Small bagging and packing plants still stack sacks and cartons by hand, and the work wears out backs. We sell special-purpose machinery through dealers and want to offer these plants a floor-mounted, four-axis palletizing robot arm. It picks a load from a conveyor, swings, sets it down on a pallet and turns it to suit the layer, keeping it level throughout.

We expect to sell 400 a year. Dealers' fitters set the arm up, so they must be able to lift it safely, restore its zero positions with hand tools, and regrease it without dismantling. It works two shifts a day indoors, inside a fence, amid dust from sacks and occasional splashes from above. The gripper needs an 8 mm air line at 0.5 to 0.7 MPa and twelve signal wires at the wrist.

| Target or limit | Value |
|---|---|
| Payload, gripper included | 25 kg |
| Short downward push on tool face, load included | 500 N |
| Short torque about tool axis | 62.3 N m |
| Reach, swing axis to tool axis | 1,800 mm |
| Tool-face height at 1,200 mm radius | 200 to 1,100 mm |
| Swing | at least ±140°, 150°/s |
| Tool turn | at least ±180°, 250°/s |
| Other driven joints | at least 110°/s |
| Tool out of level at rated load | at most 0.5° |
| Repeatability | ±0.2 mm |
| Supply; total motor power | 220 V; 6.9 kW |
| Mass | at most 300 kg |
| Base on the floor, with sockets | at most 700 × 500 mm |
| Tool face | ISO 9409-1-80-6-M8 |
| Floor | concrete, M16 anchors |
| Works cost of the arm, without controls | about €9,000 |

## Design

**Keeping the load level**

The load never has to tilt, so the first question is whether a motor or a linkage keeps it level. A servo at the wrist would have to hold 25 kg at 155 mm and the wrist's own 13 kg at about 130 mm, together 55 N m, and 94 N m under the 500 N push. Merely standing still would take nearly all that a small 58 N m reducer is rated for. Even that small unit with its motor would hang 4.4 kg at the arm's end, and it would need another drive channel.

I choose two parallelograms instead. A rear rod runs from a bracket on the turret to a bell crank at the elbow. An upper rod runs from the crank to the wrist. They need no power, and the cost aim favours them.

The wrist then only translates, so the payload acts on the arm joints at the wrist pivot and not at the tool axis. The price is a limit on the forearm's angle. The upper rod's lever about the wrist is 115 mm with the forearm level, but 115 cos 15° − 188 sin 15° = 62 mm at 15° up. The rod then carries 55 N m / 0.062 m = 0.9 kN. I stop normal work there, and at 90° down.

**Lengths**

The shoulder axis (J2) lies 120 mm ahead of the swing axis (J1) and 490 mm above the floor. The lower arm is 650 mm, the forearm 890 mm, and the tool axis lies 155 mm beyond the wrist. With the lower arm 78° forward and the forearm level, reach is 120 + 650 sin 78° + 890 + 155 = 1,801 mm. At 1,200 mm radius the tool face can go from the floor to about 1,240 mm.

**Four drives**

The elbow motor (J3) could sit at the shoulder and work through a push rod. That would take 16 kg of motor and reducer off the elbow, worth about 100 N m at J2. It would also add a crank, a rod and their bearings. J2 can spare the 100 N m, so the drive goes in the elbow. J2 needs no balancer either.

- **J2.** At full reach, payload and wrist give 38 kg × 9.81 × 1.526 m = 569 N m. Forearm, crank and rods add about 375, and the lower arm 124: some 1,070 N m. A 3 kW motor through 129:1 gives 1,470 N m rated and 3,900 peak, where the reducer's limit holds it. The reducer is rated at 1,570.
- **J3.** Payload and wrist at 890 mm take 332 N m, and the forearm and upper rod about 80. A 1.5 kW motor through 121:1 gives 580 N m rated and 1,740 peak, on a 780 N m reducer.
- **J1.** The inertia at full reach is about 180 kg m². A 2 kW motor through 101:1 gives 2,300 N m peak, which reaches 175°/s in about 0.3 s, the motor's own rotor included. Its rated 770 N m is within the reducer's 980.
- **J4, the tool turn.** A 400 W motor through 59:1 is held to what its reducer bears, 58 N m rated and 117 peak. It therefore bears 62.3 N m only briefly.

All four motors stay under 3,000 rpm at full joint speed, and each has a brake. The reducers are cycloidal, with their own main bearings, so I need no slewing ring and no belts.

J1's reducer is hollow, with the motor beside it driving an 88-tooth gear through a 32-tooth pinion. A solid reducer with the motor in line would push the cables outside, where they would have to follow 282° of swing. Here they rise through a tube of 55 mm bore. They lie loose for 0.6 m, so 141° twists them by 235° a metre, and the chosen cables bear 360°.

J1's bearing limits how hard the arm may pitch. The arm and load weigh on it with about 130 kg m × 9.81 = 1,300 N m, against 2,450 allowed. At full reach the controller therefore gives J2 half a second to come up to speed.

**Castings, plate and bar**

At 400 a year, sand castings suit the large pieces. Dies for an arm this long would be spread over too few, and weldments would need jigs and stress relief for every hub and boss. What moves with the arm is A356 aluminium where it can be: lower arm, forearm and wrist housing, and also the gear case. Their shapes carry draft, cores and machining stock.

Strength is not what sizes the beams. J3's peak bends the forearm to about 10 MPa beside its belly window. J2's full peak would give about 14 MPa in the middle of the lower arm.

The base is cast iron, with a gusseted rib for the swing's stops. Turret, rod bracket and bell crank are ductile iron, because blows from other stops reach them through more slender sections. Covers are laser-cut sheet. Pivot pins and shafts are turned from 42CrMo4. Each rod is a 34 × 4 mm tube welded between cast steel eyes, which are bored after welding so that their axes stay parallel.

The reducers' joints rely on friction. The J3 case has twelve M8 screws on a 175 mm circle: 12 × 12.5 kN × 0.15 × 87.5 mm = 2.0 kN m, 13% above the 1.74 peak. Scatter in preload and friction can eat that up, so a slip test must decide whether it needs more screws. A diamond pin only clocks it.

The crank and the wrist each run on two preloaded tapered rollers, since play there would show at the tool. The rod eyes have sealed ball bearings.

**When an axis runs too far**

The J2 striker meets its buffers at 176 mm radius. Peak torque and weight give (3,900 + 1,070) / 0.176 = 28 kN, so it sits in a milled pocket under two M12 screws. That is a steady push. At full speed payload and wrist alone carry 38 kg / 2 × (1.526 m × 2.36/s)² = 246 J, which puts at least 19 kN more on a 13 mm buffer. Striker, buffers and lugs must still be worked out for that blow.

J1 at full speed carries about 1,000 J, too much for a rubber buffer. At each end of the swing a crush damper takes one blow and is then replaced. The motor may still be pushing, with 2,300 / 0.178 = 12.9 kN, so at 32 kN a damper needs at least 1,000 / (32 − 12.9) = 52 mm of stroke; 32 mm would do only with the motor off. Mine has 62 mm, which takes 1,180 J against the pushing motor. It is 90 mm long and leaves ±141° of swing, and its seat on the rib is turned so that the pin strikes it squarely.

A rising forearm meets a buffer on the bell crank at 17° up, so the blow does not pass through the upper rod while its lever is short. The rear rod then takes up to 1,740 N m / 0.159 m = 10.9 kN. With its 47 mm bow that makes about 233 MPa, so this rod is S355; S235 would have no margin. The sum leaves out the forearm's speed, so rod and crank need one for the full blow too.

A forearm driven down into its stop brings the same force to the rod bracket. At a corner of a lightening window it might make about 340 MPa. Many ductile irons yield below that, and a broken bracket would let the load tip. The bracket's plate is therefore solid, for 1.6 kg more: 10.9 kN × 41 mm bends it to about 60 MPa, an estimate still to be tested.

**Lines, assembly and service**

Drives and safety relay go into a separate cabinet, which keeps the base small. Two sockets, air and grease enter at its back. The harness is clamped on both sides of every joint that it crosses and runs inside the lower arm and forearm. It brings an 8 mm air line and a 12-core cable to the wrist. The encoders' backup cells sit under a hood on the rear box.

Assembly goes upward: base, dampers and cable tube; J1 reducer with gear case; turret; J1 motor; J2 drive and rod bracket; lower arm; forearm; wrist; rods; bell crank; then harness and covers.

Three lifting eyes, each rated for 500 kg at a 45° pull, surround the centre of gravity in the folded transport pose. An 8 mm gauge pin sets J1, J2 and J3 to zero, and a two-pin gauge sets J4. Each reducer has a grease nipple and an outlet. J4's outlet opens in the tool flange's rim, since in the tool face it would make the fitter take off the gripper to regrease. A 4 mm passage leads to it between the flange's screws. J4's gauge hole does lie in the tool face, so to set that zero the gripper must come off. The tapered rollers at crank and wrist have no nipples, so regreasing them means taking off their caps. They need nipples and outlets, or proof that one filling lasts the arm's life.

**Check against the brief**

- Payload: met by the drives, 1,070 of 1,470 N m at J2 and about 410 of 580 at J3.
- 500 N push: J2 needs about 1,460 N m, too close to its rated 1,470 for my mass estimates to settle, but far below its peak. J3 needs about 640, above rated but within peak. The structure is to be tested.
- Tool torque, 62.3 N m: met for short spells only.
- Reach: met, 1,801 mm. Height: met, floor to 1,240 mm.
- Swing: met, ±141° at 175°/s. Tool turn: met, ±360° at 300°/s. Other joints: met, 135 and 123°/s.
- Level: I estimate 0.15° at the worst angle; to be tested. Repeatability: to be tested.
- Supply: met, 220 V; 2 + 3 + 1.5 + 0.4 = 6.9 kW.
- Mass: not shown. The design figure is 258 kg, but my own estimate is higher, 278 kg, only 7% under the limit of 300, so the first arm goes on the scales.
- Base: met, 597 × 400 mm with sockets. M16 anchors: met, eight 18 mm holes. Tool face: met. Threads, dowel hole and Ø50 recess follow the standard, and the flange's last 8 mm are turned down from Ø106 to 100, so a gripper can centre on the outside too.
- Cost: not costed; quotes must be set against the €9,000 before release. The passive linkage, sand castings, sheet covers and missing balancer serve it.
- Two shifts a day: open. Reducer and bearing life and the motors' heat need working out over a typical cycle.

Weak spots remain. A forearm driven down into its stop puts 1,740 / 0.051 = 34 kN on a small wrist buffer. That crushes it and leaves its lug no reserve, so the buffer must be renewed and the lug checked. The wrist needs a taller buffer on a stouter lug, as the forearm's face is too narrow for a wider one; both must be worked out for 34 kN and for a blow at full speed, with reserve, at some cost in weight. Reducer mounting sizes and the dampers' rating and length need suppliers' confirmation before patterns are made. The rear box is gasketed, but I claim no IP number. The motors are specified without one too, so a sealing grade must be set and proved against sack dust and splashes.

The model below doesn't yet have the new wrist stop, and I won't release it without that.

design.py (build123d, millimetres) builds the pieces and their assembly, and ends with product, the parts list, where each made piece names the folder of its shop programs. Its other words: bodies: what moves as one, the first standing still; joins: how the copies of a body hold; joints: a tree, each at 0 in the pose drawn; stops: copies that meet at the end of a range; loops: pins that close a linkage; couples: gears, screws, belts and cables; cables: drawn only; order: each copy with the way it comes from, and how far; show: about six seconds of the product at work; stands: false if it is held, hung or bolted down; mounted: what a wall, door or bench holds; carries: the load of its use; yearly: how many are made in a year; spec: the ratings, loads, sizes and flows of such a product; drives: what moves each axis; tools: tool points with their payload; unit: two parts of one bought reducer or screw. Part 1 of 5:

FILE: design.py
"""Four-axis palletizing arm: 25 kg payload, 1800 mm reach, flange levelled by two parallelograms.

Base, gear case and turret are drawn where they stand. Every piece of the arm is drawn in a side frame at its joint:
X along the link, Y across it, Z toward the linkage side (-y).
"""

import functools
import math
from typing import NamedTuple

from build123d import *


# ---------------------------------------------------------------- axes and pose
SHOULDER = (120, 490)  # J2, ahead of J1 and above the floor
LOWER_ARM, FOREARM, WRIST_AHEAD = 650, 890, 155
CRANK_REAR, CRANK_FRONT = (-250, 115), (188, 115)  # the rod pins, from the elbow
LEAN, RISE = 21, 3.3  # as drawn: lower arm behind upright, forearm above level
J1_TRAVEL, J4_TRAVEL = 141, 360
J2_BACK, J2_FORWARD = 30, 78
J3_RANGE, J3_ZERO = (-62, 70), 100  # J3 is 0 where the two arms include 100 degrees
OVERRUN, J1_OVERRUN = 3, 1  # degrees from either limit of J2, and from the folded limit of J3, to its buffer; the same for J1
ELBOW_STOP = 17  # the forearm above level, where it meets the bell crank's buffer
WRIST_STOPS = (-92, 27)  # the same, where it meets the wrist's buffers; on the second the wrist rests while its rod is off
ZERO_PIN = 8  # the gauge pin that sets an axis to its zero, through a reamed hole in each of its links
J1_UNIT_RATIO, J2_RATIO, J3_RATIO, J4_RATIO = 36.75, 129, 121, 59

# ---------------------------------------------------------------- shop practice
DRAFT, STOCK, END_STOCK, LEAD_IN, SPOT_FACE = 1.2, 3, 4.5, 0.8, 0.8
FIT, SLIDE, PRESS = 0.04, 0.02, 0.02  # on the diameter: play of a turned pilot and of a ground one; interference of a bearing's seat
FACE_MILL, END_MILL, BULL_NOSES = 50, 19.05, (2.286, 3.048)
POCKET_PLAY = 0.1  # of a milled tongue in its pocket
HEAD_SPOT = 1.5  # how far the seat of a loaded head is cut into the cast skin
DIAMOND_LAND, DIAMOND_ANGLE = 0.3, 60  # a diamond pin's two lands, as a share of its diameter, and the angle between the flats beside each
DIAMOND_NECK, DIAMOND_PLAY = 1, 0.02  # its undercut, and the play of its head (f6) in an H7 hole
DIAMOND_PRESS = {6: 0.03, 8: 0.04, 10: 0.04}  # the interference of its shank (x6), which stays tight in warm aluminium
# Seats over 100 are beyond the boring head: they are milled round, gauged and cut again
SHEET, THICK_SHEET = 2.28, 3.04
PITCH = {3: 0.5, 4: 0.7, 5: 0.8, 6: 1.0, 8: 1.25, 10: 1.5, 12: 1.75, 16: 2.0}
CLEAR = {3: 3.4, 4: 4.5, 5: 5.5, 6: 6.6, 8: 9, 10: 11, 12: 13.5, 16: 17.5}
CAP_HEAD = {3: (5.5, 2.5), 4: (7, 3), 5: (8.5, 4), 6: (10, 5), 8: (13, 6), 10: (16, 8), 12: (18, 10), 16: (24, 14)}  # across, key
BUTTON_HEAD = {3: (5.7, 1.65, 2), 4: (7.6, 2.2, 2.5), 5: (9.5, 2.75, 3), 6: (10.5, 3.3, 4), 8: (14, 4.4, 5), 10: (17.5, 5.5, 6)}  # across, high, key
CORD, GROOVE_WIDE, GROOVE_DEEP = 3, 4, 2.35  # O-rings and their grooves
MOTOR_CORD, MOTOR_STEP = 2, (3.2, 1.55)  # the O-ring round a motor's pilot, and the step that it lies in
GASKET_WIDE, GASKET_THICK, GASKET_ROOM = 6, 3, 2  # closed-cell foam, squeezed by a third when metal meets metal
GREASE_THREAD, GREASE_WAY = (10, 1), 8  # M10x1 for nipples and plugs; the passage through a reducer


class Motor(NamedTuple):
    """A flange-mounted AC servo: face at z = 0, shaft toward +z."""
    frame: float
    flange: float
    stator: float
    brake: float
    cap: tuple
    pilot: float
    bolts: float
    screw: int
    shaft: tuple
    key: tuple
    end_screw: int


J1_MOTOR = Motor(130, 12, 175, 55, (90, 48), 110, 145, 8, (22, 55), (6, 18), 8)
J2_MOTOR = Motor(150, 16, 205, 65, (100, 66), 130, 175, 10, (28, 58), (8, 36), 8)
J3_MOTOR = Motor(110, 12, 110, 42, (76, 36), 95, 130, 8, (19, 45), (6, 25), 6)
J4_MOTOR = Motor(60, 8, 90, 38, (56, 28), 50, 70, 5, (14, 30), (5, 16), 5)
MOTOR_PILOT_HIGH, SHAFT_SHOULDER = 5, 6

# ---------------------------------------------------------------- base
FOOT_HIGH = 24
FOOT_QUARTER = [(205, 160, 5), (162, 200, 5), (113, 200, 6), (74, 160, 12)]
FOOT_WAIST = (0, 190, 170)
ANCHORS, ANCHOR_HOLE, ANCHOR_SEAT = [(136, 180), (182, 137)], 18, 32  # for M16 anchors
BASE_DOWELS = [(x * 116, y * 162) for x in (-1, 1) for y in (-1, 1)]
SKIRT_R, SKIRT_HIGH, DRUM_R, DRUM_FOOT, BASE_TOP, BASE_WALL = 173, 90, 151, 128, 200, 10
RIB_REACH, RIB_THICK, BLOCK_HIGH = 224, 24, 124
BLOCK_END, BLOCK_HALF = 206, 99
BLOCK_CHEEK = [(168, BLOCK_HALF, 3), (168, 107, 3), (154, 121, 3), (112, 80)]
BLOCK_PORT, BLOCK_SCREWS = (120, 22, 96), [(y, z) for y in (-81, 81) for z in (26, 107)]
DECK = (114, 132)  # underside, and the seat of the J1 carrier
STOP_ANGLE, STOP_SPAN, STOP_Z, STOP_ROOT = 152, (160, 196), (116, 194), 30  # the rib that bears the J1 dampers: its two faces, its half width at the drum
STOP_GUSSET = (-189, 22, 150, 164)  # across the rib's end: its middle, thickness, width and top
J1_DAMPER, J1_DAMPER_STUD = (25, 90), (6, 7)
BASE_SCREW_AT = (-160, -84)  # closes a spare thread for the user's earth strap
FRONT_COVER = (192, 14, 119)
J1_ZERO_AT, J1_GREASE_AT, BASE_EARTH_AT = (210, -45), (53, 100), (88, 220)  # radius and angle

# ---------------------------------------------------------------- connector housing and battery hood
HOUSING_BACK, HOUSING_HALF, HOUSING_NECK, HOUSING_Z, HOUSING_WALL = -349, 126, -230, (1, 132), 8
HOUSING_MOUTH, HOUSING_HATCH = (196, 20, 113), (-328, -220, 120)
HOUSING_CORNER, HOUSING_DRAINS, DRAIN = 6, [(-326, y) for y in (-106, 106)], 4  # of its mouth; in its floor
SOCKET_PLATE, SOCKET_PLATE_THICK = (240, 8, 126), 6.35
SOCKET_PLATE_SCREWS = [(y, z) for y in (-111, 111) for z in (22, 67, 112)]
SOCKETS_Y, SOCKET_Z, AIR_INLET, GREASE_INLET, EARTH_STUD = (-44, 18), 67, (74, 96), (74, 66), (74, 38)
SOCKET_SIZES = [((43, 113), (32, 103), (35, 86)), ((43, 93), (32, 83), (35, 65))]  # flange, holes and cut-out of the 16B and 10B bulkhead housings
SOCKET_HIGH, HOUSING_EARTH = 29, (-300, -71)
LUG_LONG, LUG_THICK, LOCK_WASHER = 16, 0.8, (5.3, 10, 0.9)  # on the earth screws; the washer's teeth as pressed
GRIP, HARNESS_AT = 30, (-237, 0, 15)  # the length of every cable clamp; the seat of the first
TRUNK_CLAMP, ARM_CLAMP, WRIST_CLAMP = (44.5, 86, 68, 66), (28, 57, 42, 40), (22, 48, 36, 33)  # DIN 3015: bore, width, height, holes
HOOD_X, HOOD_HALF, HOOD_TOP, HOOD_CORNER = (-347, -208), 87, 196, 7
HOOD_WALL, HOOD_ROOF, HOOD_INNER_CORNER = 6, 8, 2
HOOD_LIP_X, HOOD_LIP_HALF, HOOD_LIP_THICK, HOOD_SPOT_D = (-338, -246), 104, 8, 10
HOOD_SCREWS = [(x, s * 95) for x in (-328, -292, -256) for s in (-1, 1)]
BOARD, BOARD_HOLES, BOARD_THICK, BOARD_SPACER = (118, 150), (108, 140), 1.6, 12
BONDED_SEAL = (3.6, 7.5, 1)  # under the screws in the hood's roof

# ---------------------------------------------------------------- J1: hollow reducer, gears, cable tube
J1_CARRIER_D, J1_CARRIER_BOLTS, J1_HOLLOW = 170, (142, 9), 71
J1_CASE_D, J1_CASE_Z, J1_FLANGE_D, J1_FLANGE_THICK, J1_CASE_BOLTS = 200, (141, 217), 250, 22, (233, 14)
J1_SLEEVE_D, J1_SLEEVE_FLANGE, J1_GEAR_BOLTS = 88, 118, (104, 6)
MODULE, PINION_TEETH, GEAR_TEETH, BACKLASH = 2, 32, 88, 0.12
GEAR_Z, GEAR_WIDE, PINION_WIDE, PINION_HUB = 253, 18, 24, 38
J1_MOTOR_ANGLE, J1_MOTOR_FACE = 155, 305
TUBE_D, TUBE_BORE, TUBE_COLLAR, TUBE_Z = 65, 55, (75, 5), (116, 298)
TUBE_SEAL, TUBE_RING_Z, PINION_WASHER = (65, 85, 10), 121.5, (9, 32, 4.76)
TUBE_BUSH = (48, 62, 4, 10)  # bore, collar, its height, length in the tube
TUBE_PLAY = 0.2  # over the tube's collar, so that the J1 carrier bears on the base alone

# ---------------------------------------------------------------- gear case and turret
PLATE_R, PLATE_Z, PLATE_LUG = 200, (203, 231), [(190, -42), (205, -30, 6), (221, -20, 4)]
GEAR_ROOM_R, GEAR_ROOM_TOP, GEAR_CASE_R, GEAR_CASE_TOP, PINION_ROOM_Z = 96, 282, 106, 296, 235
J1_BUFFER_R, J1_BUFFER = 178, (24, 13, 20)  # across, bare steel, polyurethane
J1_PIN_CORE, GLUE_GAP = 18, 0.1
J1_FOOT, J1_FOOT_SUNK, J1_FOOT_SCREWS, J1_FOOT_SINK = (80, 30, 14), 11, 52, (18.5, 5.5)  # the pin's foot, let into the plate from below
TURRET_FLANGE_R, TURRET_FLANGE_TOP, TURRET_BOLT_R = 168, 243, 152
TURRET_BOLTS, TURRET_DOWELS = (-162, -149, -90, -45, 35, 55, 75, 95), (-67, 45)  # degrees
TURRET_DOWEL, TURRET_DOWEL_SUNK, TURRET_SPOT_D = (10, 20), 11, 17.5
COLUMN_R, COLUMN_TOP, COLUMN_SECTOR, FLANGE_SECTOR = (110, 121), 412, (-168, 70), (-168, 105)
SHOULDER_R, SHOULDER_Z, SHOULDER_WALL = 156, (-85, 62), 11
TURRET_JOINTS = (101, 55, 3, -75)  # where its cores meet, along the J2 axis; lugs, ribs and pad taper away from these
CRADLE_FROM, CRADLE_TOP = -2, 556  # behind its ring, the shoulder is open on top
SHOULDER_WEBS = [([(-130, 304), (130, 304), (130, 400), (-10, 480), (-48, 408, 40), (-130, 408)], (34, 56)),  # they tie the drum to the column
                 ([(56, 304, 20), (130, 304), (130, 400), (26, 400), (26, 362, 20)], (-80, -58))]
PAD_Z = (92, 110)
PAD = [(-36, 228), (-36, 412), (-222, 412, 10), (-222, 250, 8), (-168, 250), (-168, 228)]  # bears the rod bracket
PAD_LAND = [(-90, 252, 20), (-90, 410, 8), (-220, 410, 8), (-220, 252, 6)]
SIDE_RIB, SIDE_RIB_Z = [(-22, 236), (-22, 351, 10), (-56, 396, 6), (-78, 396, 4), (-78, 380, 6), (-46, 345, 10), (-46, 236)], (100, 126)
FRONT_RIB, FRONT_RIB_HALF = [(112, 236), (165, 236), (165, 305, 10), (205, 350), (112, 360)], 28
STOP_LUG, STOP_LUG_Z = [(205, 388), (262, 348, 5), (250, 324, 5), (212, 326), (180, 356)], (-23, 57)
ZERO_BLOCK, ZERO_BLOCK_Z = [(80, 288, 4), (140, 288, 4), (140, 344), (80, 344)], (33, 85)
EYE_ARM, EYE_ARM_Z = [(-20, 480), (-20, 600), (-108, 600, 4), (-108, 548, 6), (-210, 548, 4), (-210, 500, 30), (-172, 480, 30)], (22, 56)
EYE_BAR, EYE_BAR_END = (224, 509), -TURRET_FLANGE_R  # its inner face and underside
TOP_LUG, TOP_LUG_Z = [(172, 622), (206, 648, 4), (234, 648, 4), (234, 584)], (1, 17)
TOOLING_HOLES = [(-64, 582, EYE_ARM_Z), (-64, 498, EYE_ARM_Z), (-90, 540, EYE_ARM_Z), (216, 632, TOP_LUG_Z)]  # they hold the turret for milling
FOOT_POINTER, FOOT_BOSSES = (-140, 221, 18, 6), ((-126, -117), 14, 244.5)  # zero mark of J1: angle, reach, width, thickness
EYES = [(-170, -39, 548), (241, 142, CRADLE_TOP), (60, -39, 646)]  # DIN 580 M16, round the centre of gravity
EYE_SEAT = (70, 18, 2.5)  # a flat milled across each lug: its length, its end past the eye's axis, and a depth that takes out the draft
EYE_BOSS, EYE_BOSS_Z = [(39, 610), (98, 610), (98, EYES[2][2]), (39, EYES[2][2], 3)], (20, 57)
REAR_LUG, REAR_LUG_Z = [(-40, 0), (23, 0, 4), (23, 24, 4), (-40, 34)], (17, 57)  # outward and backward from the foot of the rear J2 buffer
J2_ZERO_AT = (12, 12)  # in that lug
J2_BUFFER, J2_BUFFER_HOLE, J2_BUFFER_AT = (32, 13), 10, (245, -34)
CLAMP_POST, CLAMP_POST_Z = [(-36, 524, 3), (24, 524, 3), (24, 562, 3), (-36, 562, 3)], (-89, -66)
TRUNK_POST, TRUNK_POST_AT = (80, 24), (0, 415)  # bears the harness clamp of the turret

# ---------------------------------------------------------------- J2 reducer, along the side frame's Z
J2_CASE_D, J2_CASE_Z, J2_FLANGE_D, J2_FLANGE_THICK, J2_CASE_BOLTS = 224, (32, 119), 260, 24, (242, 12)
J2_CARRIER_D, J2_CARRIER_FACE, J2_MOTOR_FACE, J2_ROOM = 214, 130, -18, (97, 6)
J2_INPUT = (44, 128)  # across, and its end from the motor's face
J2_CARRIER_WAIST, J2_GREASE_AT = (180, 104), (28, 180)  # across and top of what lies within the ring of pins; radius and angle
DUST_SEAL = (J2_FLANGE_D + 1, 294, 4)

# ---------------------------------------------------------------- rod bracket
BRACKET_Z, BRACKET_TOP_R = (PAD_Z[1], 134), 34
BRACKET = [(-232, 246, 4), (-88, 246, 4), (-88, 403, 200), (-98, 605), (-165, 605), (-232, 398, 60)]
EARTH_POINT = (-121, 394)  # a spare earth screw for the user's gear
BRACKET_COVER, BRACKET_COVER_HOLES = (-228, -92, 250, 384), [(-223, z, 4) for z in (274, 344)]
BRACKET_BOLTS, BRACKET_SINK = [(x, z) for x in (-208, -101) for z in (263, 371)], (14, 8)
BRACKET_EDGE_HOLES = (270, 305)  # spare threads in its front edge, for a hose guide
BRACKET_DOWELS, BRACKET_DOWEL, BRACKET_DOWEL_SUNK = [(-208, 317), (-104, 300)], (8, 20), 9
PORT, PORT_D, PORT_SCREWS = (-139, 335), 34, [(-170, 300), (-134, 300), (-134, 363), (-113, 338)]

# ---------------------------------------------------------------- lower arm
ARM_PARTING, ARM_INNER, ARM_WALL = 104, 68, 8
ARM_FACE = [(-60, 225), (240, 199, 400), (660, 181)]  # the outer face, along the arm
ARM_FRONT = [(100, -135, 12), (122, -141, 20), (234, -110, 300), (455, -103, 200), (549, -124, 40), (630, -87, 14)]
ARM_REAR = [(630, 105, 11), (596, 89, 40), (519, 94, 12), (505, 74, 8), (457, 77, 200), (256, 72, 300), (153, 57, 200)]
SPOUT_R, SPOUT_BORE, NECK_HALF = 56, 44, 33
HUB_R, HUB_FACE, HUB_RECESS, HUB_ROOM_R = (145, 141), 158, (111, 154), 134
HUB_WAIST = 5  # the hub's room narrows where its outside does, so that the skirt is fed through a full wall
HUB_WEB = [(0, -140), (122, -138, 20), (226, -108), (226, 64), (70, 121)]
HUB_GROUPS, HUB_SMALL, HUB_LARGE, HUB_SEAT = (-60, 60, 180), (99, 6, 13.2), (77, 2, 22.6), 144  # radius, count, degrees apart
HEAD_R, HEAD_Z, HEAD_ROOM_R, HEAD_CLEAR_R = 108, (100, 156), 98, 118
CRANK_NOTCH = (651, 10, 81)
ARM_WINDOWS, ARM_WINDOW, ARM_COVER, ARM_COVER_HOLES = [(250, 0), (375, -6)], 64, (96, 96), (76, 76)
ELBOW_LUG, SHOULDER_LUG = [(452, -98), (478, -123, 3), (493, -123, 3), (497, -104)], [(108, -128), (128, -153, 6), (152, -153, 4), (168, -120)]
ELBOW_LUG_TOP = 140
STRIKER, STRIKER_R, STRIKER_ANGLE = 34, 176, -45  # its post is square
STRIKER_Z, STRIKER_TONGUE, STRIKER_RELIEF = (22, 60, 66.5, 88), (-7, 101), (16, 71, 0.5)  # tip, tail, heel and sole; the rest along the blow
STRIKER_SCREWS, STRIKER_TAP = [(4, 34.5), (83, 73)], 39.5  # where each head bears, along the blow and from the side
STRIKER_BOSS, STRIKER_BOSS_Z = [(-30, -60), (66, -70), (114, -22, 26), (114, 28, 26), (-30, 28)], (100, 138)  # in the arm: round the pocket, round the screws
STRIKER_WEB = [(-40, -5), (110, -5, 5), (110, 5, 5), (-40, 5)]  # ties that boss to the outer wall
STOP_PIN, STOP_SPIGOT, STOP_SINK, STOP_SEAT = (34, 46), (22, 8), (19, 13), ARM_INNER + 1.5
J3_STOP_AT, J3_BUFFER = (456, -45), (48, 18, 26)  # the forearm's belly meets it as the elbow folds: across, bare steel, polyurethane
ARM_SCREW_AT = (186, 86)  # closes a spare thread in the front edge: along the arm, and from the side
ARM_EARTH, EARTH_SPOT = (312, 0), 14
GLAND, GLAND_THREAD, GLAND_NUT = (46, 28), (40, 1.5, 10), (50, 6)  # key and height; across, pitch and length
SPOUT_CLIP = (38, 66, 34, 30)  # its bend and its end along the arm, width, depth in the spout

# ---------------------------------------------------------------- J3 reducer and elbow pivot
J3_CASE_D, J3_CASE_Z, J3_FLANGE_D, J3_FLANGE_THICK, J3_CASE_BOLTS = 160, (68, 124), 189, 16, (175, 12)
J3_CARRIER_D, J3_CARRIER_FACE, J3_CARRIER_BOLTS, J3_MOTOR_FACE, J3_ROOM = 140, 134, (112, 12), 34, (72, 57)
J3_INPUT = (34, 84)
J3_CARRIER_DOWEL, J3_CASE_DOWEL = (10, 24), (8, 24)
J3_GREASE_AT, J3_OUTLET_R, J3_ZERO_AT, J3_ZERO_BOSS_R = (38, 60), 66, (105, 80), 10
STUB_FLANGE, STUB_PILOT, STUB_NECK = (134, 10), (50, 4), 50
ELBOW_BEARING, ELBOW_BEARINGS_Z, ELBOW_SEAL = (40, 68, 19), (189, 215), (50, 68, 7)  # 32008
ELBOW_PLATE, ELBOW_PLATE_BOLTS, ELBOW_SHIM = (50, 6.35), (20, 3), (28, 40, 0.5)  # the shim is DIN 988, chosen to preload the bearings

# ---------------------------------------------------------------- bell crank
CRANK_Z, CRANK_HUB_R, CRANK_HUB_Z, CRANK_BOSS_R, CRANK_BOSS_Z = (190, 212), 50, (180, 245), 25, (186, 216)
CRANK = [(-256, 138, 5), (-256, 93, 5), (-150, 80, 210), (-36, -24, 5), (34, -18, 5), (104, 84, 130), (194, 93, 5), (194, 138, 5), (-25, 122, 2400)]
CRANK_POCKETS, CRANK_POCKET_DEEP = [[(-183, 118, 5), (-183, 96, 6), (-136, 78, 150), (-76, 32, 6), (-32, 66, 6), (-32, 110, 6)],
                                    [(10, 112, 6), (10, 68, 6), (52, 42, 6), (98, 94, 100), (140, 102, 5), (140, 117, 5)]], 6
ELBOW_CAP, ELBOW_CAP_BOLTS = (92, 8), (81, 6)
ELBOW_BUFFER, ELBOW_BUFFER_AT = (25, 20), (-102, 100, 79)  # it looks forward, over the lower arm's head
CRANK_HORN, CRANK_HORN_Y, CRANK_HORN_END = (64, 26), (84, 124), 64  # bears that buffer: its length at the root and at the end
# On the inner side, a rib and a pad lead the horn's moment to the hub; they clear the lower arm and the stub's screws
CRANK_RIBS = [([(-120, 85), (-68, 86, 20), (-48, 99, 10), (-25, 99, 6), (-25, 71, 4), (26, 71, 10), (26, 126, 10), (-120, 126)], 160),
              ([(-46, 0), (-70, 22, 6), (-58, 52, 20), (-20, 84, 6), (24, 84, 10), (46, 30, 20), (40, 0)], 181)]

# ---------------------------------------------------------------- forearm
FOREARM_HALF, FOREARM_WALL, ROOT_R, ROOT_HALF, NOSE_R, NOSE_FACE, TIP_R = 58, 8, 118, 61, 110, 96, 44
FOREARM_TOP = [(400, 98, 2600), (150, 100, 300), (30, 112)]
FOREARM_BELLY = [(30, -113), (150, -54, 330), (400, -19, 2200)]
SCOOP, SCOOP_DEEP = [(172, -8, 14), (350, 22, 500), (525, 30, 5), (525, 48, 5), (370, 72, 600), (222, 80, 30)], 3
BELLY_WINDOW = (190, 320, 22)
FOREARM_PORTS, FOREARM_PORT_D = [(150, 30), (750, 12)], 34  # cable ways in the far wall
VALVE_PAD, ZERO_PAD = (638, 672, 16, 77), (124, 152, -4, 37, 66)
BELLY_ANVIL = [(120, -90), (200, -90), (200, -26), (120, -42)]  # the wall is thicker where the J3 buffer meets it
ROOT_LUG, ROOT_LUG_TOP = [(0, 76), (0, 115, 3), (64, 115, 40), (108, 100)], 94  # meets the bell crank's buffer: forward from its face, and above the elbow
ROOT_CLAMP_AT, ENTRY = (122, 215), (68, 40, GRIP, 54)  # radius and angle; length, width, height and holes of the cable entry at the tip
TIP_BOSS_R, TIP_FACE = 23, 59  # the wrist shaft clamps the forearm between these faces
# The near side swells out level with the wrist's cheek, and ends in the two faces that meet the buffers
TIP_SWELL = [(-28, 25, 3), (-86, 25, 8), (-108, 49, 20), (-315, 71, 6), (-315, -20, 6), (-50, -37, 3), (-28, 6, 3)]
TIP_RAMP = [(-320, 30), (0, 30), (0, NOSE_FACE), (-75, NOSE_FACE, 150), (-250, FOREARM_HALF + 2, 400), (-320, FOREARM_HALF - 1.5)]
TIP_HOLLOW = [(-70, 10, 10), (-96, 12, 20), (-124, 38, 20), (-220, 48, 10), (-220, -15, 10), (-70, -24, 10)]

# ---------------------------------------------------------------- wrist
CHEEK_Z, CHEEK_BOSS_Z, CHEEK_R = (74, 98), (62, 100), 45
WRIST_DECK_Y, WRIST_DECK_BACK, WRIST_FRONT, WRIST_CORNER = (-52, -4), 52, 248, 88
HORN_TOP, HORN_R, HORN_BOSS_Z = (141, 213, 22), 25, (74, 120)  # height, front and corner radius at its top
HORN = [(-14, -52, 4), (270, -52, 4), (270, 110, 4), (222, 139, 20), (176, 139, 10), (146, 84, 120), (84, 42, 60), (-14, 42, 4)]
HORN_WINDOW = [(96, -2, 7), (187, -2, 10), (195, 68, 6), (160, 80, 6), (124, 32, 100)]
HORN_WEB, HORN_WEB_X = [(4, -4), (34, 16, 60), (46, 84, 200), (64, 128, 30), (84, 145)], 204  # its far edge as (z, y)
WRIST_BUFFER, WRIST_BUFFERS_AT, WRIST_BUFFER_Z = (16, 6), [(30, 51), (-26, -45)], 88  # both look backward
WRIST_LUGS = [[(30, 30), (30, 61, 2.5), (48, 61, 3), (54, 30)], [(-26, -55, 2.5), (16, -52.5, 3), (16, -30), (-26, -30)]]
WRIST_SCREWS = [(24, -86), (69, -28), (69, -2)]  # under the deck: one closes a spare thread, two hold the tie plate
WRIST_BEARING, WRIST_BEARING_Z, WRIST_SEAL = (30, 55, 17), 72, (42, 55, 7)  # 32006
WRIST_SHAFT_D, WRIST_CAP, WRIST_CAP_BOLTS = 36, (73, 5), (64.5, 4)
WRIST_WASHER, WRIST_SHIM = (11, 37, 6.35), (45, 55, 0.5)  # the shim is DIN 988, chosen to preload the bearings
WRIST_CLAMP_AT, TOOL_SOCKET_AT, TOOL_SOCKET_THREAD = (76, -24, 35), (118, 76), (16, 1.5, 9)  # the clamp with the slope of its cables
AIR_PORT_AT, AIR_SPOT_D = (96, 58), 17.5  # the sealing ring of each air fitting lies on a spot face
J4_MOTOR_FACE, J4_FACE, J4_RING_D, J4_ROOM = 2, -64, 128, (40, -20)
J4_CASE_D, J4_BODY_D, J4_FLANGE_D, J4_FLANGE_THICK, J4_CASE_END, J4_CASE_BOLTS = 94, 106, 124, 16, -102, (115, 16)
J4_CARRIER_D, J4_CARRIER_FACE, J4_CARRIER_BOLTS, J4_INPUT = 84, -106, (34, 6), (23, 86)
J4_DOWEL, J4_DOWEL_X, J4_INLET_Y = (6, 16), -32, -36
TOOL_FACE, TOOL_RIM, TOOL_RECESS, TOOL_BOLTS, TOOL_DOWEL = -125, (100, 8), (50, 6), (80, 6), 8  # rim, recess and holes of ISO 9409-1-80-6-M8
J4_OUTLET_AT, J4_OUTLET_WAY, FLANGE_PLUG = (50, -4), 4, (6, 6)  # its angle and its distance from that radius lead the passage past the screws; its width; its plug

# ---------------------------------------------------------------- rods
ROD_D, ROD_WALL, ROD_Z = 34, 4, 163
ROD_SLOPE, ROD_STRAIGHT = 13, 55  # the bowed rod leaves each eye at this angle to its chord
REAR_ROD_SCREWS, UPPER_ROD_SCREWS = (236, 452), (318, 636)  # from the bracket's pin, and from the bell crank's
EYE_R, EYE_LONG, EYE_NECK, EYE_SOCKET, EYE_LIP = 27, 40, (42, 19.5), 5, (36, 5)
EYE_BEARING, EYE_CAP_THICK, EYE_CAP_BOLTS = (20, 42, 12), 3, (48, 4)  # 6004
PIN_D, PIN_HEAD, PIN_BOLTS, PIN_GRIP, PIN_GAP = 25, (46, 4), (36, 4), 30, 3
HORN_COLLAR = 44
THICK_WASHER = (8.4, 23, 4)  # DIN 6340

# ---------------------------------------------------------------- harness: each line's diameter; each bundle's middle line, ring of lines and its radius
LINES = {"J1 power": 10, "J2 power": 11, "J3 power": 9, "J4 power": 7, **{f"J{k} encoder": 6.5 for k in (1, 2, 3, 4)}, "tool": 7, "air": 8, "earth": 4}
WRIST_LINES = ["J4 power", "J4 encoder", "air", "tool"]
ARM_LINES = ["J3 power", "J3 encoder"] + WRIST_LINES
TRUNK_BUNDLE = (["J2 power"], ["J1 power", "J1 encoder", "J2 encoder", "earth"] + ARM_LINES, 15)
SHOULDER_BUNDLE, ARM_BUNDLE, WRIST_BUNDLE = (["earth"], ARM_LINES, 8.4), ([], ARM_LINES, 8.4), ([], WRIST_LINES, 5.9)

# ---------------------------------------------------------------- places that follow from the sizes


def polar(r, angle, centre=(0, 0)):
    return centre[0] + r * math.cos(math.radians(angle)), centre[1] + r * math.sin(math.radians(angle))


ELBOW = polar(LOWER_ARM, 90 + LEAN, SHOULDER)
WRIST = polar(FOREARM, RISE, ELBOW)
ANCHOR = (SHOULDER[0] + CRANK_REAR[0], SHOULDER[1] + CRANK_REAR[1])
REAR_PIN = (ELBOW[0] + CRANK_REAR[0], ELBOW[1] + CRANK_REAR[1])
FRONT_PIN = (ELBOW[0] + CRANK_FRONT[0], ELBOW[1] + CRANK_FRONT[1])
HORN_PIN = (WRIST[0] + CRANK_FRONT[0], WRIST[1] + CRANK_FRONT[1])
J1_MOTOR_AT = polar(MODULE * (PINION_TEETH + GEAR_TEETH) / 2, J1_MOTOR_ANGLE)
EYE_OUT = ROD_Z - EYE_LONG / 2  # the open end of an eye whose cap faces the linkage side
EYE_IN = 2 * ROD_Z - EYE_OUT
ROD_START = EYE_NECK[0] - EYE_SOCKET
ROD_BEND_R = (LOWER_ARM / 2 - (ROD_START + ROD_STRAIGHT) * math.cos(math.radians(ROD_SLOPE))) / math.sin(math.radians(ROD_SLOPE))
FLIP = Rot(180, 0, 0)


def up(z):
    return Pos(0, 0, z)


def side(point=(0, 0), angle=0):
    """The side frame at a point (x, z), turned up by angle."""
    return Plane.XZ.location * Pos(*point) * Rot(0, 0, angle)


SIDE, AT_SHOULDER, AT_ARM = side(), side(SHOULDER), side(SHOULDER, 90 + LEAN)
AT_HEAD, AT_CRANK, AT_FOREARM, AT_WRIST = side(ELBOW, 90 + LEAN), side(ELBOW), side(ELBOW, RISE), side(WRIST)
J4_AXIS = Pos(WRIST_AHEAD, 0, 0) * Rot(-90, 0, 0)  # in the wrist: z up
AT_J4 = AT_WRIST * J4_AXIS

# ================================================================ sketches and bodies


def corners_of(points):
    """The lines and arcs of a closed outline through corners (x, y) or (x, y, radius). Two radii that want a whole side share it."""
    spots, count = [Vector(p[0], p[1]) for p in points], len(points)
    sides = [spots[(k + 1) % count] - spots[k] for k in range(count)]
    halves = [math.radians((-sides[k - 1]).get_angle(sides[k])) / 2 for k in range(count)]
    runs = [(p[2] if len(p) > 2 else 0) / math.tan(half) for p, half in zip(points, halves)]
    for k, way in enumerate(sides):
        if (both := runs[k] + runs[(k + 1) % count]) > max(way.length - 0.5, 0):
            runs[k], runs[(k + 1) % count] = (run * way.length / both for run in (runs[k], runs[(k + 1) % count]))
    for k, (here, run, half) in enumerate(zip(spots, runs, halves)):
        back, on, radius = -sides[k - 1].normalized(), sides[k].normalized(), run * math.tan(half)
        if run:
            yield Edge.make_three_point_arc(here + back * run, here + (back + on).normalized() * (radius / math.sin(half) - radius), here + on * run)
        if (straight := sides[k].length - run - runs[(k + 1) % count]) > 1e-5:
            yield Edge.make_line(here + on * run, here + on * (run + straight))


def outline(points):
    """A sketch on XY through corners, each with its radius."""
    turn = sum(a[0] * b[1] - a[1] * b[0] for a, b in zip(points, points[1:] + points[:1]))
    return Face(Wire(list(corners_of(points if turn > 0 else points[::-1]))))


def oblong(x0, x1, y0, y1, radius=0):
    return [(x0, y0, radius), (x1, y0, radius), (x1, y1, radius), (x0, y1, radius)]


def centred(wide, high, radius=0, at=(0, 0)):
    return oblong(at[0] - wide / 2, at[0] + wide / 2, at[1] - high / 2, at[1] + high / 2, radius)


def mirrored(points):
    """An outline from its half on one side of the X axis."""
    return points + [(p[0], -p[1], *p[2:]) for p in points[::-1] if p[1]]


def round_end(centre, radius, start, end):
    """The two corners that lead an outline anticlockwise round a circle, from one polar angle to another."""
    step = (end - start) / 4
    return [(*polar(radius / math.cos(math.radians(step)), start + k * step, centre), radius) for k in (1, 3)]


def inset(points, wall):
    """An anticlockwise outline moved inward by a wall."""
    spots, moved = [Vector(p[0], p[1]) for p in points], []
    for k, point in enumerate(points):
        a, b = (spots[k] - spots[k - 1]).normalized(), (spots[(k + 1) % len(spots)] - spots[k]).normalized()
        inward = Vector(-a.Y - b.Y, a.X + b.X) / (1 + a.dot(b))
        radius = max(point[2] - math.copysign(wall, a.cross(b).Z), 2) if len(point) > 2 and point[2] else 0
        moved.append((*tuple(spots[k] + inward * wall)[:2], radius))
    return moved


def slab(points, z0, z1, edges=(0, 0), parting=None, at=Location(), draft=DRAFT):
    """An outline carried from z0 to z1, with its bottom and top edges rounded; with a parting it tapers away from that height."""
    sketch = outline(points)
    with BuildPart() as body:
        if parting is None:
            extrude(Pos(0, 0, z0) * sketch, z1 - z0)
        else:
            level = min(max(parting, z0), z1)
            for end in (z0, z1):
                if end != level:
                    half = Solid.extrude_taper(Pos(0, 0, level) * sketch, (0, 0, abs(end - level)), draft)
                    add(half if end > level else half.mirror(Plane.XY.offset(level)))
        for index, radius in zip((0, -1), edges):
            if radius:
                fillet(body.faces().filter_by(Plane.XY).sort_by(Axis.Z)[index].edges(), radius)
    return at * body.part.solid()


def section(profile):
    """A sketch on XZ through (radius, z) corners, to revolve about Z."""
    return Plane.XZ * outline(profile)


def spun(profile, at=Location()):
    return at * Solid.revolve(section(profile), 360, Axis.Z)


def rod(d, z0, z1, at=Location()):
    return at * Solid.make_cylinder(d / 2, z1 - z0, Plane.XY.offset(z0))


def slope(height):
    return height * math.tan(math.radians(DRAFT))


def boss(r, z0, z1, parting, edges=(0, 0), at=Location()):
    """A round cast boss of radius r at the parting."""
    level = min(max(parting, z0), z1)
    waist = [(r, level)] if z0 < level < z1 else []
    return spun([(0, z0), (r - slope(level - z0), z0, edges[0]), *waist, (r - slope(z1 - level), z1, edges[1]), (0, z1)], at)


def blend(r, z, radius, at=Location()):
    """The fillet at the foot of a round boss."""
    return spun([(0, z - 1), (r + radius + 1, z - 1), (r + radius + 1, z - 0.3), (r - 0.6, z + 0.3, radius - 1), (r - 0.9, z + radius + 1),
                 (0, z + radius + 1)], at)


def outer_rim(faces):
    """The edges that bound a patch of faces."""
    edges = [edge for one in faces for edge in one.edges()]
    return [edge for edge in edges if edges.count(edge) == 1]


def circle_of(bolts, z=0, start=0, at=Location()):
    """Places on a bolt circle (diameter, count)."""
    return [at * Pos(*polar(bolts[0] / 2, start + 360 * k / bolts[1]), z) for k in range(bolts[1])]


def corners(size, z=0, at=Location()):
    return [at * Pos(x * size[0] / 2, y * size[1] / 2, z) for x in (-1, 1) for y in (-1, 1)]


def facing(point, way, x=None):
    """A place whose z points along way."""
    return Plane(point, x_dir=x, z_dir=way).location


# ================================================================ machined features


class Cut(NamedTuple):
    """One machined feature. Its place is the middle of its mouth, with z pointing out of the metal."""
    kind: str  # face, pad, flank, pocket, bore, seat, sink, drill, ream or tap
    at: Location
    size: object  # a diameter; length and width of a face; length of a flank; length, width and corner radius of a pocket
    depth: float  # below the mouth; for a face or pad, the stock above it
    core: float = 0  # the diameter that is open already
    pitch: float = 0  # of a tap


def face(at, long, wide, stock=STOCK):
    """An open face, cleared by the face mill."""
    return [Cut("face", at, (long, wide), stock + 1)]


def pad(at, d, core=0, high=STOCK + 1):
    """A round or ring-shaped face."""
    return [Cut("pad", at, d, high, core)]


def flank(at, long, depth):
    """An upright wall along X that looks toward +Y, cut by the side of the end mill."""
    return [Cut("flank", at, long, depth)]


def pocket(at, long, wide, radius, depth):
    """A closed oblong recess: a slot, or a rebate round an opening."""
    return [Cut("pocket", at, (long, wide, radius), depth)]


def bore(at, d, depth, core=0):
    return [Cut("bore", at, d, depth, core)]


def seat(at, d, depth, core=0):
    """An H7 bore with a lead-in."""
    return [Cut("seat", at, d, depth, core)]


def sinks(places, d, depth):
    """Counterbores and spot faces."""
    return [Cut("sink", at, d, depth) for at in places]


def spot_faces(seats, d):
    """Flat seats for heads, under the cast skin."""
    return sinks([at * up(2 * HEAD_SPOT) for at in seats], d, 2 * HEAD_SPOT)


def drills(places, d, depth):
    return [Cut("drill", at, d, depth) for at in places]


def reams(places, d, depth):
    return [Cut("ream", at, d, depth) for at in places]


def taps(places, d, depth, pitch=None):
    return [Cut("tap", at, d, depth, pitch=pitch or PITCH[d]) for at in places]


def grease_taps(places, depth):
    return taps(places, GREASE_THREAD[0], depth, GREASE_THREAD[1])


def tap_drill(d, pitch):
    return round(d - pitch + 0.001, 1)


def drilled_depth(cut):
    """How far the drill's full diameter goes."""
    return cut.depth + {"tap": 2 * cut.pitch, "ream": 1.5}.get(cut.kind, 0)


def cutter(cut):
    """The room that a feature takes out of its piece."""
    if cut.kind == "face":
        return slab(centred(*cut.size, FACE_MILL / 2), 0, cut.depth, at=cut.at)
    if cut.kind == "flank":
        return slab(centred(cut.size + END_MILL, END_MILL, END_MILL / 2, (0, END_MILL / 2)), -cut.depth, 1, at=cut.at)
    if cut.kind == "pocket":
        return slab(centred(*cut.size), -cut.depth, 1, at=cut.at)
    r = cut.size / 2
    if cut.kind == "pad":
        return spun(oblong(cut.core / 2, r, 0, cut.depth), cut.at)
    if cut.kind in ("bore", "sink"):
        return rod(cut.size, -cut.depth, 0, cut.at)
    if cut.kind == "seat":
        return spun([(0, 0), (0, -cut.depth), (r, -cut.depth), (r, -LEAD_IN), (r + LEAD_IN, 0)], cut.at)
    small, deep = {"tap": lambda: tap_drill(cut.size, cut.pitch) / 2, "ream": lambda: r - 0.1, "drill": lambda: r}[cut.kind](), drilled_depth(cut)
    step = [(small, -deep), (small, -cut.depth)] if small < r else []
    return spun([(0, 0.9), (0, -deep - small * math.tan(math.radians(20))), *step, (r, -cut.depth), (r, 0.9)], cut.at)


def machine(cuts):
    """Takes the features out of the piece in hand: faces first, then bores, then holes."""
    for kinds in (("face",), ("pad", "flank"), ("pocket", "bore", "sink"), ("seat",), ("drill", "ream", "tap")):
        if tools := [cutter(cut) for cut in cuts if cut.kind in kinds]:
            add(tools, mode=Mode.SUBTRACT)


def motor_bolts(motor, at=Location()):
    return circle_of((motor.bolts, 4), 0, 45, at)


def motor_seat(motor, at, wall=0):
    """The pilot bore, under a step for the O-ring. With a wall it is cut through that from behind, in one clamping with the reducer's seat."""
    (wide, deep), core = MOTOR_STEP, motor.pilot - 2 * STOCK - 2
    mouth, long = (at * up(-wall) * FLIP, wall - deep + 0.5) if wall else (at * up(-deep), 7 - deep)
    return bore(at, motor.pilot + 2 * wide, deep, core) + seat(mouth, motor.pilot, long, core)


def pair(at, apart):
    return [at * Pos(s * apart / 2, 0) for s in (-1, 1)]


def clamp_screws(seats, clamp):
    """The lines run along a clamp's X; its screws stand on either side."""
    return [at for place in seats for at in pair(place * Rot(0, 0, 90), clamp[3])]


# ================================================================ base

FRONT_END = facing((BLOCK_END, 0, 0), (1, 0, 0), (0, 1, 0))  # on these ends, x runs across and y up
REAR_END = facing((-BLOCK_END, 0, 0), (-1, 0, 0), (0, -1, 0))
ACROSS = facing((0, 0, 0), (1, 0, 0), (0, 1, 0))
ANCHOR_PLACES = [Pos(sx * x, sy * y, FOOT_HIGH - 2) for x, y in ANCHORS for sx in (-1, 1) for sy in (-1, 1)]
J1_CARRIER_SCREWS = [at * FLIP for at in circle_of(J1_CARRIER_BOLTS, DECK[0])]
J1_ZERO, J1_GREASE = Pos(*polar(*J1_ZERO_AT)), Pos(*polar(*J1_GREASE_AT))
J1_INLET, BASE_EARTH = J1_GREASE * up(DECK[0]) * FLIP, Pos(*polar(*BASE_EARTH_AT), DECK[0]) * FLIP
BASE_SCREW = Pos(*BASE_SCREW_AT, BLOCK_HIGH - 1)
DAMPER_Z = PLATE_Z[0] - J1_BUFFER[1] - J1_BUFFER[2] / 2
DAMPER_SEAT = J1_DAMPER[1] + J1_BUFFER[0] / 2 - J1_BUFFER_R * math.sin(math.radians(STOP_ANGLE - J1_TRAVEL - J1_OVERRUN))  # behind the radius at STOP_ANGLE
DAMPER_PLACES = [Rot(0, 0, s * STOP_ANGLE) * facing((J1_BUFFER_R, s * DAMPER_SEAT, DAMPER_Z), (0, -s, slope(1))) for s in (-1, 1)]


def stop_rib():
    """Behind the drum. Each of its two faces bears a damper, square to the path of the J1 stop pin."""
    (foot, top), (middle, thick, wide, high) = STOP_Z, STOP_GUSSET
    inner, outer = (tuple(Vector(r, DAMPER_SEAT - slope(DAMPER_Z - foot)).rotate(Axis.Z, STOP_ANGLE))[:2] for r in STOP_SPAN)
    with BuildPart() as rib:
        loft([up(foot) * outline(centred(thick, wide, 4, (middle, 0))), up(high) * outline(centred(thick - 3, 2 * inner[1], 4, (middle, 0)))], ruled=True)
        add(slab(mirrored([(BASE_WALL - DRUM_R, STOP_ROOT), (*inner, 6), (*outer, 3)]), foot, top, (0, 1), 0))
    return rib.part


@functools.cache
def base_body():
    half = FOOT_QUARTER + [FOOT_WAIST] + [(-x, y, r) for x, y, r in FOOT_QUARTER[::-1]]
    with BuildPart() as body:
        add(slab(mirrored(half), -STOCK, FOOT_HIGH, (0, 2), parting=0))
        revolve(section([(0, 10), (SKIRT_R, 10), (SKIRT_R - 2, SKIRT_HIGH + 14, 36), (DRUM_R, DRUM_FOOT, 4), (DRUM_R - 1.6, BASE_TOP + STOCK),
                         (0, BASE_TOP + STOCK)]), Axis.Z)
        fillet(body.edges(Select.NEW), 3)
        for angle in (45, 135):
            add(slab(centred(2 * RIB_REACH, RIB_THICK + 2, 6), 12, BLOCK_HIGH, (0, 3), 12, Rot(0, 0, angle)))
        end = BLOCK_END + END_STOCK
        add(slab(mirrored([(end, BLOCK_HALF), *BLOCK_CHEEK, (-112, 80), (-140, BLOCK_HALF), (-end, BLOCK_HALF)]), 0, BLOCK_HIGH - 1, parting=0))
        add(stop_rib())
    return body.part

@functools.cache
def base_rooms():
    """Under the deck, with the two tunnels; and the well of the J1 reducer."""
    skirt, drum, (wide, low, high) = SKIRT_R - BASE_WALL - 2, DRUM_R - BASE_WALL - 1, BLOCK_PORT
    with BuildPart() as under:
        revolve(section([(0, -30), (skirt, -30), (skirt, SKIRT_HIGH + 6, 20), (drum, DECK[0] + 2, 6), (100, DECK[0] + 2), (90, DECK[0] - STOCK),
                         (TUBE_D / 2 - 4, DECK[0] - STOCK), (TUBE_D / 2 - 4, DECK[1]), (0, DECK[1])]), Axis.Z)
        add(slab(centred(2 * BLOCK_END - 44, 2 * BLOCK_HALF - 24, 10), 12, BLOCK_HIGH - 14, (6, 6)))
        add(slab(oblong(-wide / 2, wide / 2, low, high, 10), -BLOCK_END - 30, BLOCK_END + 30, at=ACROSS))
    well = spun([(0, DECK[1]), (0, BASE_TOP + 30), (drum, BASE_TOP + 30), (drum, DECK[1] - 2, 6), (104, DECK[1] - 2), (96, DECK[1] + 5),
                 (J1_CARRIER_D / 2 - STOCK, DECK[1] + 5), (J1_CARRIER_D / 2 - STOCK, DECK[1] + 2), (TUBE_D / 2 - 4, DECK[1] + 2), (TUBE_D / 2 - 4, DECK[1])])
    return under.part.solid(), well


def base_drains():
    # they show when the J1 reducer leaks, and hold the casting for milling
    return drills([at * FLIP for at in circle_of((240, 4), DECK[0] + 2, 45)], 8, 18)


def base_jig_holes():
    return base_drains() + taps(DAMPER_PLACES, J1_DAMPER_STUD[0], J1_DAMPER_STUD[1] + 2) + taps([BASE_SCREW], 5, 8)


def base_cuts():
    cuts = face(FLIP, 470, 440) + pad(Pos(0, 0, BASE_TOP), 2 * DRUM_R + 6, 2 * DRUM_R - 34) + pad(Pos(0, 0, DECK[0]) * FLIP, 202, 48)
    cuts += seat(Pos(0, 0, DECK[1] + 5), J1_CARRIER_D, 5, 56) + bore(Pos(0, 0, DECK[1]), TUBE_COLLAR[0] + 1, TUBE_COLLAR[1], 56)
    cuts += seat(Pos(0, 0, DECK[1] - TUBE_COLLAR[1]), TUBE_D, 14, 56) + drills([at * FLIP * Pos(0, 0, DECK[1] - DECK[0]) for at in J1_CARRIER_SCREWS], CLEAR[12], 22)
    cuts += drills([at * Pos(0, 0, 2 - FOOT_HIGH) * FLIP for at in ANCHOR_PLACES], ANCHOR_HOLE, FOOT_HIGH + 1)
    cuts += reams([Pos(*p) * FLIP for p in BASE_DOWELS], 8, FOOT_HIGH + 1)
    cuts += reams([J1_ZERO * up(BLOCK_HIGH)], ZERO_PIN, 14) + grease_taps([J1_INLET], 9) + drills([J1_INLET], 5, 22) + taps([BASE_EARTH], 5, 10)
    for at in ANCHOR_PLACES:
        cuts += pad(at, ANCHOR_SEAT)
    for end in (FRONT_END, REAR_END):
        cuts += face(end * Pos(0, BLOCK_HIGH / 2), 260, 150, END_STOCK) + taps([end * Pos(*p) for p in BLOCK_SCREWS], 6, 14)
    return cuts


def make_base():
    with BuildPart() as base:
        add(base_body())
        add(base_rooms(), mode=Mode.SUBTRACT)
        machine(base_cuts() + base_jig_holes())
    return base.part


HOUSING_REAR = facing((HOUSING_BACK, 0, 0), (-1, 0, 0), (0, -1, 0))
HOUSING_FLANGE = 11
MOUTH = HOUSING_REAR * Pos(0, sum(HOUSING_MOUTH[1:]) / 2)
MOUTH_REBATE = (HOUSING_MOUTH[0] + 2 * GASKET_WIDE, HOUSING_MOUTH[2] - HOUSING_MOUTH[1] + 2 * GASKET_WIDE, HOUSING_CORNER + GASKET_WIDE)


def housing_plan(stock):
    return mirrored([(-BLOCK_END + stock, BLOCK_HALF + 1), (HOUSING_NECK, BLOCK_HALF + 1, 6), (HOUSING_NECK - HOUSING_HALF + BLOCK_HALF + 1, HOUSING_HALF, 6),
                     (HOUSING_BACK - stock, HOUSING_HALF)])


@functools.cache
def housing_body():
    with BuildPart() as body:
        add(slab(housing_plan(END_STOCK), HOUSING_Z[0], HOUSING_Z[1] + STOCK, parting=0))
    return body.part


@functools.cache
def housing_room():
    front, back = -BLOCK_END - HOUSING_FLANGE, HOUSING_BACK + 15
    with BuildPart() as room:
        add(slab(mirrored([(front, BLOCK_HALF - 9, 2), (HOUSING_NECK - 4, BLOCK_HALF - 9, 4), (HOUSING_NECK - 30, HOUSING_HALF - 10, 4),
                           (back, HOUSING_HALF - 10, 4)]), HOUSING_Z[0] + HOUSING_WALL, HOUSING_Z[1] - 13))
        add(slab(centred(GRIP + 14, TRUNK_CLAMP[1] + 8, 6, HARNESS_AT), 0, HARNESS_AT[2]), mode=Mode.SUBTRACT)
        add(slab(oblong(-BLOCK_PORT[0] / 2, BLOCK_PORT[0] / 2, *BLOCK_PORT[1:], 10), front - 5, -BLOCK_END + 30, at=ACROSS))
        add(slab(oblong(-HOUSING_MOUTH[0] / 2, HOUSING_MOUTH[0] / 2, *HOUSING_MOUTH[1:], HOUSING_CORNER), HOUSING_BACK - 30, back + 5, at=ACROSS))
        add(slab(oblong(*HOUSING_HATCH[:2], -HOUSING_HATCH[2] / 2, HOUSING_HATCH[2] / 2, 10), HOUSING_Z[1] - 20, HOUSING_Z[1] + 30))
    return room.part.solid()


def housing_cuts():
    front, middle = REAR_END * Rot(0, 180, 0), sum(HOUSING_Z) / 2
    cuts = face(front * Pos(0, middle), 260, 160, END_STOCK) + face(HOUSING_REAR * Pos(0, middle), 310, 160, END_STOCK)
    cuts += face(Pos((HOUSING_BACK - BLOCK_END) / 2, 0, HOUSING_Z[1]), 210, 280)
    cuts += drills([front * Pos(*p) for p in BLOCK_SCREWS], CLEAR[6], HOUSING_FLANGE + 1) + taps([HOUSING_REAR * Pos(*p) for p in SOCKET_PLATE_SCREWS], 5, 12)
    return cuts + pocket(MOUTH, *MOUTH_REBATE, GASKET_ROOM) + taps([Pos(*p, HOUSING_Z[1]) for p in HOOD_SCREWS + [HOUSING_EARTH]], 5, 9.5)


def housing_jig_holes():
    drains = drills([Pos(*p, HOUSING_Z[0]) * FLIP for p in HOUSING_DRAINS], DRAIN, HOUSING_WALL + 1)
    return drains + taps(clamp_screws([Pos(*HARNESS_AT[:2], HOUSING_Z[0]) * FLIP], TRUNK_CLAMP), 6, HARNESS_AT[2] + 2)


def make_connector_housing():
    with BuildPart() as housing:
        add(housing_body())
        add(housing_room(), mode=Mode.SUBTRACT)
        machine(housing_cuts() + housing_jig_holes())
    return housing.part


HOOD_MIDDLE = sum(HOOD_X) / 2
HOOD_PLAN, HOOD_RIM = (HOOD_X[1] - HOOD_X[0], 2 * HOOD_HALF, HOOD_CORNER), Pos(HOOD_MIDDLE, 0, HOUSING_Z[1]) * FLIP
HOOD_OUTSIDE = centred(*HOOD_PLAN, (HOOD_MIDDLE, 0))
BOARD_SCREWS = corners(BOARD_HOLES, HOOD_TOP, Pos(HOOD_MIDDLE, 0))
HOOD_SEATS = [Pos(*p, HOUSING_Z[1] + HOOD_LIP_THICK - HEAD_SPOT) for p in HOOD_SCREWS]


@functools.cache
def hood_body():
    """Closed on top and all round, with a lip on either side for its screws."""
    rim = HOUSING_Z[1] - STOCK
    with BuildPart() as body:
        add(slab(HOOD_OUTSIDE, rim, HOOD_TOP, (0, 4), rim))
        add(slab(oblong(*HOOD_LIP_X, -HOOD_LIP_HALF, HOOD_LIP_HALF, 5), rim, HOUSING_Z[1] + HOOD_LIP_THICK, (0, 1), rim))
    return body.part


def hood_room():
    rim = HOUSING_Z[1] - STOCK
    return slab([(x, y, HOOD_INNER_CORNER) for x, y, _ in inset(HOOD_OUTSIDE, HOOD_WALL)], rim - 30, HOOD_TOP - HOOD_ROOF, (0, 2), rim)


def hood_cuts():
    """The rim stands back from the lips by the room for its gasket."""
    long, wide = HOOD_PLAN[0] + 2 * FACE_MILL, HOOD_PLAN[1]
    cuts = face(HOOD_RIM, long, 2 * HOOD_LIP_HALF + 20) + face(HOOD_RIM * up(-GASKET_ROOM), long, wide + 1, GASKET_ROOM)
    return cuts + drills([Pos(*p, HOUSING_Z[1]) * FLIP for p in HOOD_SCREWS], CLEAR[5], HOOD_LIP_THICK + 1) + spot_faces(HOOD_SEATS, HOOD_SPOT_D)


def hood_jig_holes():
    return drills(BOARD_SCREWS, CLEAR[3], HOOD_ROOF + 1)


def make_battery_hood():
    with BuildPart() as hood:
        add(hood_body())
        add(hood_room(), mode=Mode.SUBTRACT)
        machine(hood_cuts() + hood_jig_holes())
    return hood.part


# ================================================================ gear case: the turret's foot plate, with the room of the J1 gears

J1_MOTOR_PLACE = Pos(*J1_MOTOR_AT, J1_MOTOR_FACE) * FLIP
J1_CASE_SCREWS = [at * FLIP for at in circle_of(J1_CASE_BOLTS, PLATE_Z[0], 10)]
TURRET_SCREWS = [Pos(*polar(TURRET_BOLT_R, a), PLATE_Z[1]) for a in TURRET_BOLTS]
TURRET_SEATS = [at * up(TURRET_FLANGE_TOP - HEAD_SPOT - PLATE_Z[1]) for at in TURRET_SCREWS]
TURRET_PINS = [Pos(*polar(TURRET_BOLT_R, a), PLATE_Z[1]) for a in TURRET_DOWELS]
J1_STOP = Pos(J1_BUFFER_R, 0, PLATE_Z[0]) * Rot(0, 0, 90) * FLIP
J1_STOP_SCREWS = pair(J1_STOP * FLIP * up(PLATE_Z[1] - PLATE_Z[0]), J1_FOOT_SCREWS)
J1_OUTLET, J1_SPARE = (Pos(*polar(72, a), GEAR_CASE_TOP) for a in (75, 255))  # both hold the casting for milling


@functools.cache
def gear_case_body():
    low, high, square = PLATE_Z[0] - STOCK, PLATE_Z[1] + STOCK, J1_MOTOR.frame + 8
    with BuildPart() as body:
        add(boss(PLATE_R, low, high, PLATE_Z[0]))
        for angle in (-45, 45):
            add(slab(mirrored(PLATE_LUG), low, high, parting=PLATE_Z[0], at=Rot(0, 0, angle)))
        add(boss(GEAR_CASE_R, high - 5, GEAR_CASE_TOP, 0, (0, 6)))
        add(slab(centred(square, square, 22, J1_MOTOR_AT), high - 5, J1_MOTOR_FACE + STOCK, parting=0) & rod(2 * PLATE_R - 6, low, J1_MOTOR_FACE + 10))
    return body.part


@functools.cache
def gear_case_room():
    with BuildPart() as room:
        revolve(section([(0, PLATE_Z[0] - 30), (GEAR_ROOM_R, PLATE_Z[0] - 30), (GEAR_ROOM_R, GEAR_ROOM_TOP, 5), (TUBE_D / 2 - 2, GEAR_ROOM_TOP),
                         (TUBE_D / 2 - 2, GEAR_CASE_TOP + 30), (0, GEAR_CASE_TOP + 30)]), Axis.Z)
        add(slab(centred(J1_MOTOR.frame - 24, J1_MOTOR.frame - 24, 40, J1_MOTOR_AT), PINION_ROOM_Z, GEAR_ROOM_TOP - 2, (4, 4)))
        add(rod(J1_MOTOR.pilot - 2 * STOCK - 2, GEAR_ROOM_TOP - 10, J1_MOTOR_FACE + 30, Pos(*J1_MOTOR_AT)))
    return room.part.solid()


def gear_case_cuts():
    under, top = Pos(0, 0, PLATE_Z[0]) * FLIP, Pos(*J1_MOTOR_AT, J1_MOTOR_FACE)
    cuts = face(under, 460, 430) + seat(under, J1_CASE_D, J1_CASE_Z[1] - PLATE_Z[0] + 1, 2 * GEAR_ROOM_R)
    cuts += seat(Pos(0, 0, GEAR_ROOM_TOP) * FLIP, TUBE_SEAL[1], TUBE_SEAL[2], TUBE_D - 4)
    cuts += bore(Pos(0, 0, GEAR_ROOM_TOP + TUBE_SEAL[2]) * FLIP, TUBE_D + 3, 5, TUBE_D - 4)
    cuts += taps(J1_CASE_SCREWS, 10, 21) + face(top, 200, 160) + motor_seat(J1_MOTOR, top) + taps(motor_bolts(J1_MOTOR, top), J1_MOTOR.screw, 17)
    cuts += taps(TURRET_SCREWS, 10, 22) + reams(TURRET_PINS, TURRET_DOWEL[0], TURRET_DOWEL_SUNK + 1) + grease_taps([at * up(GEAR_ROOM_TOP - GEAR_CASE_TOP) * FLIP for at in (J1_OUTLET, J1_SPARE)], 17)
    cuts += pocket(J1_STOP, *J1_FOOT[:2], J1_FOOT[1] / 2, J1_FOOT_SUNK) + sinks(J1_STOP_SCREWS, *J1_FOOT_SINK)
    return cuts + drills(J1_STOP_SCREWS, CLEAR[10], PLATE_Z[1] - PLATE_Z[0] - J1_FOOT_SUNK + 1) + reams([J1_ZERO * under], ZERO_PIN, 29)
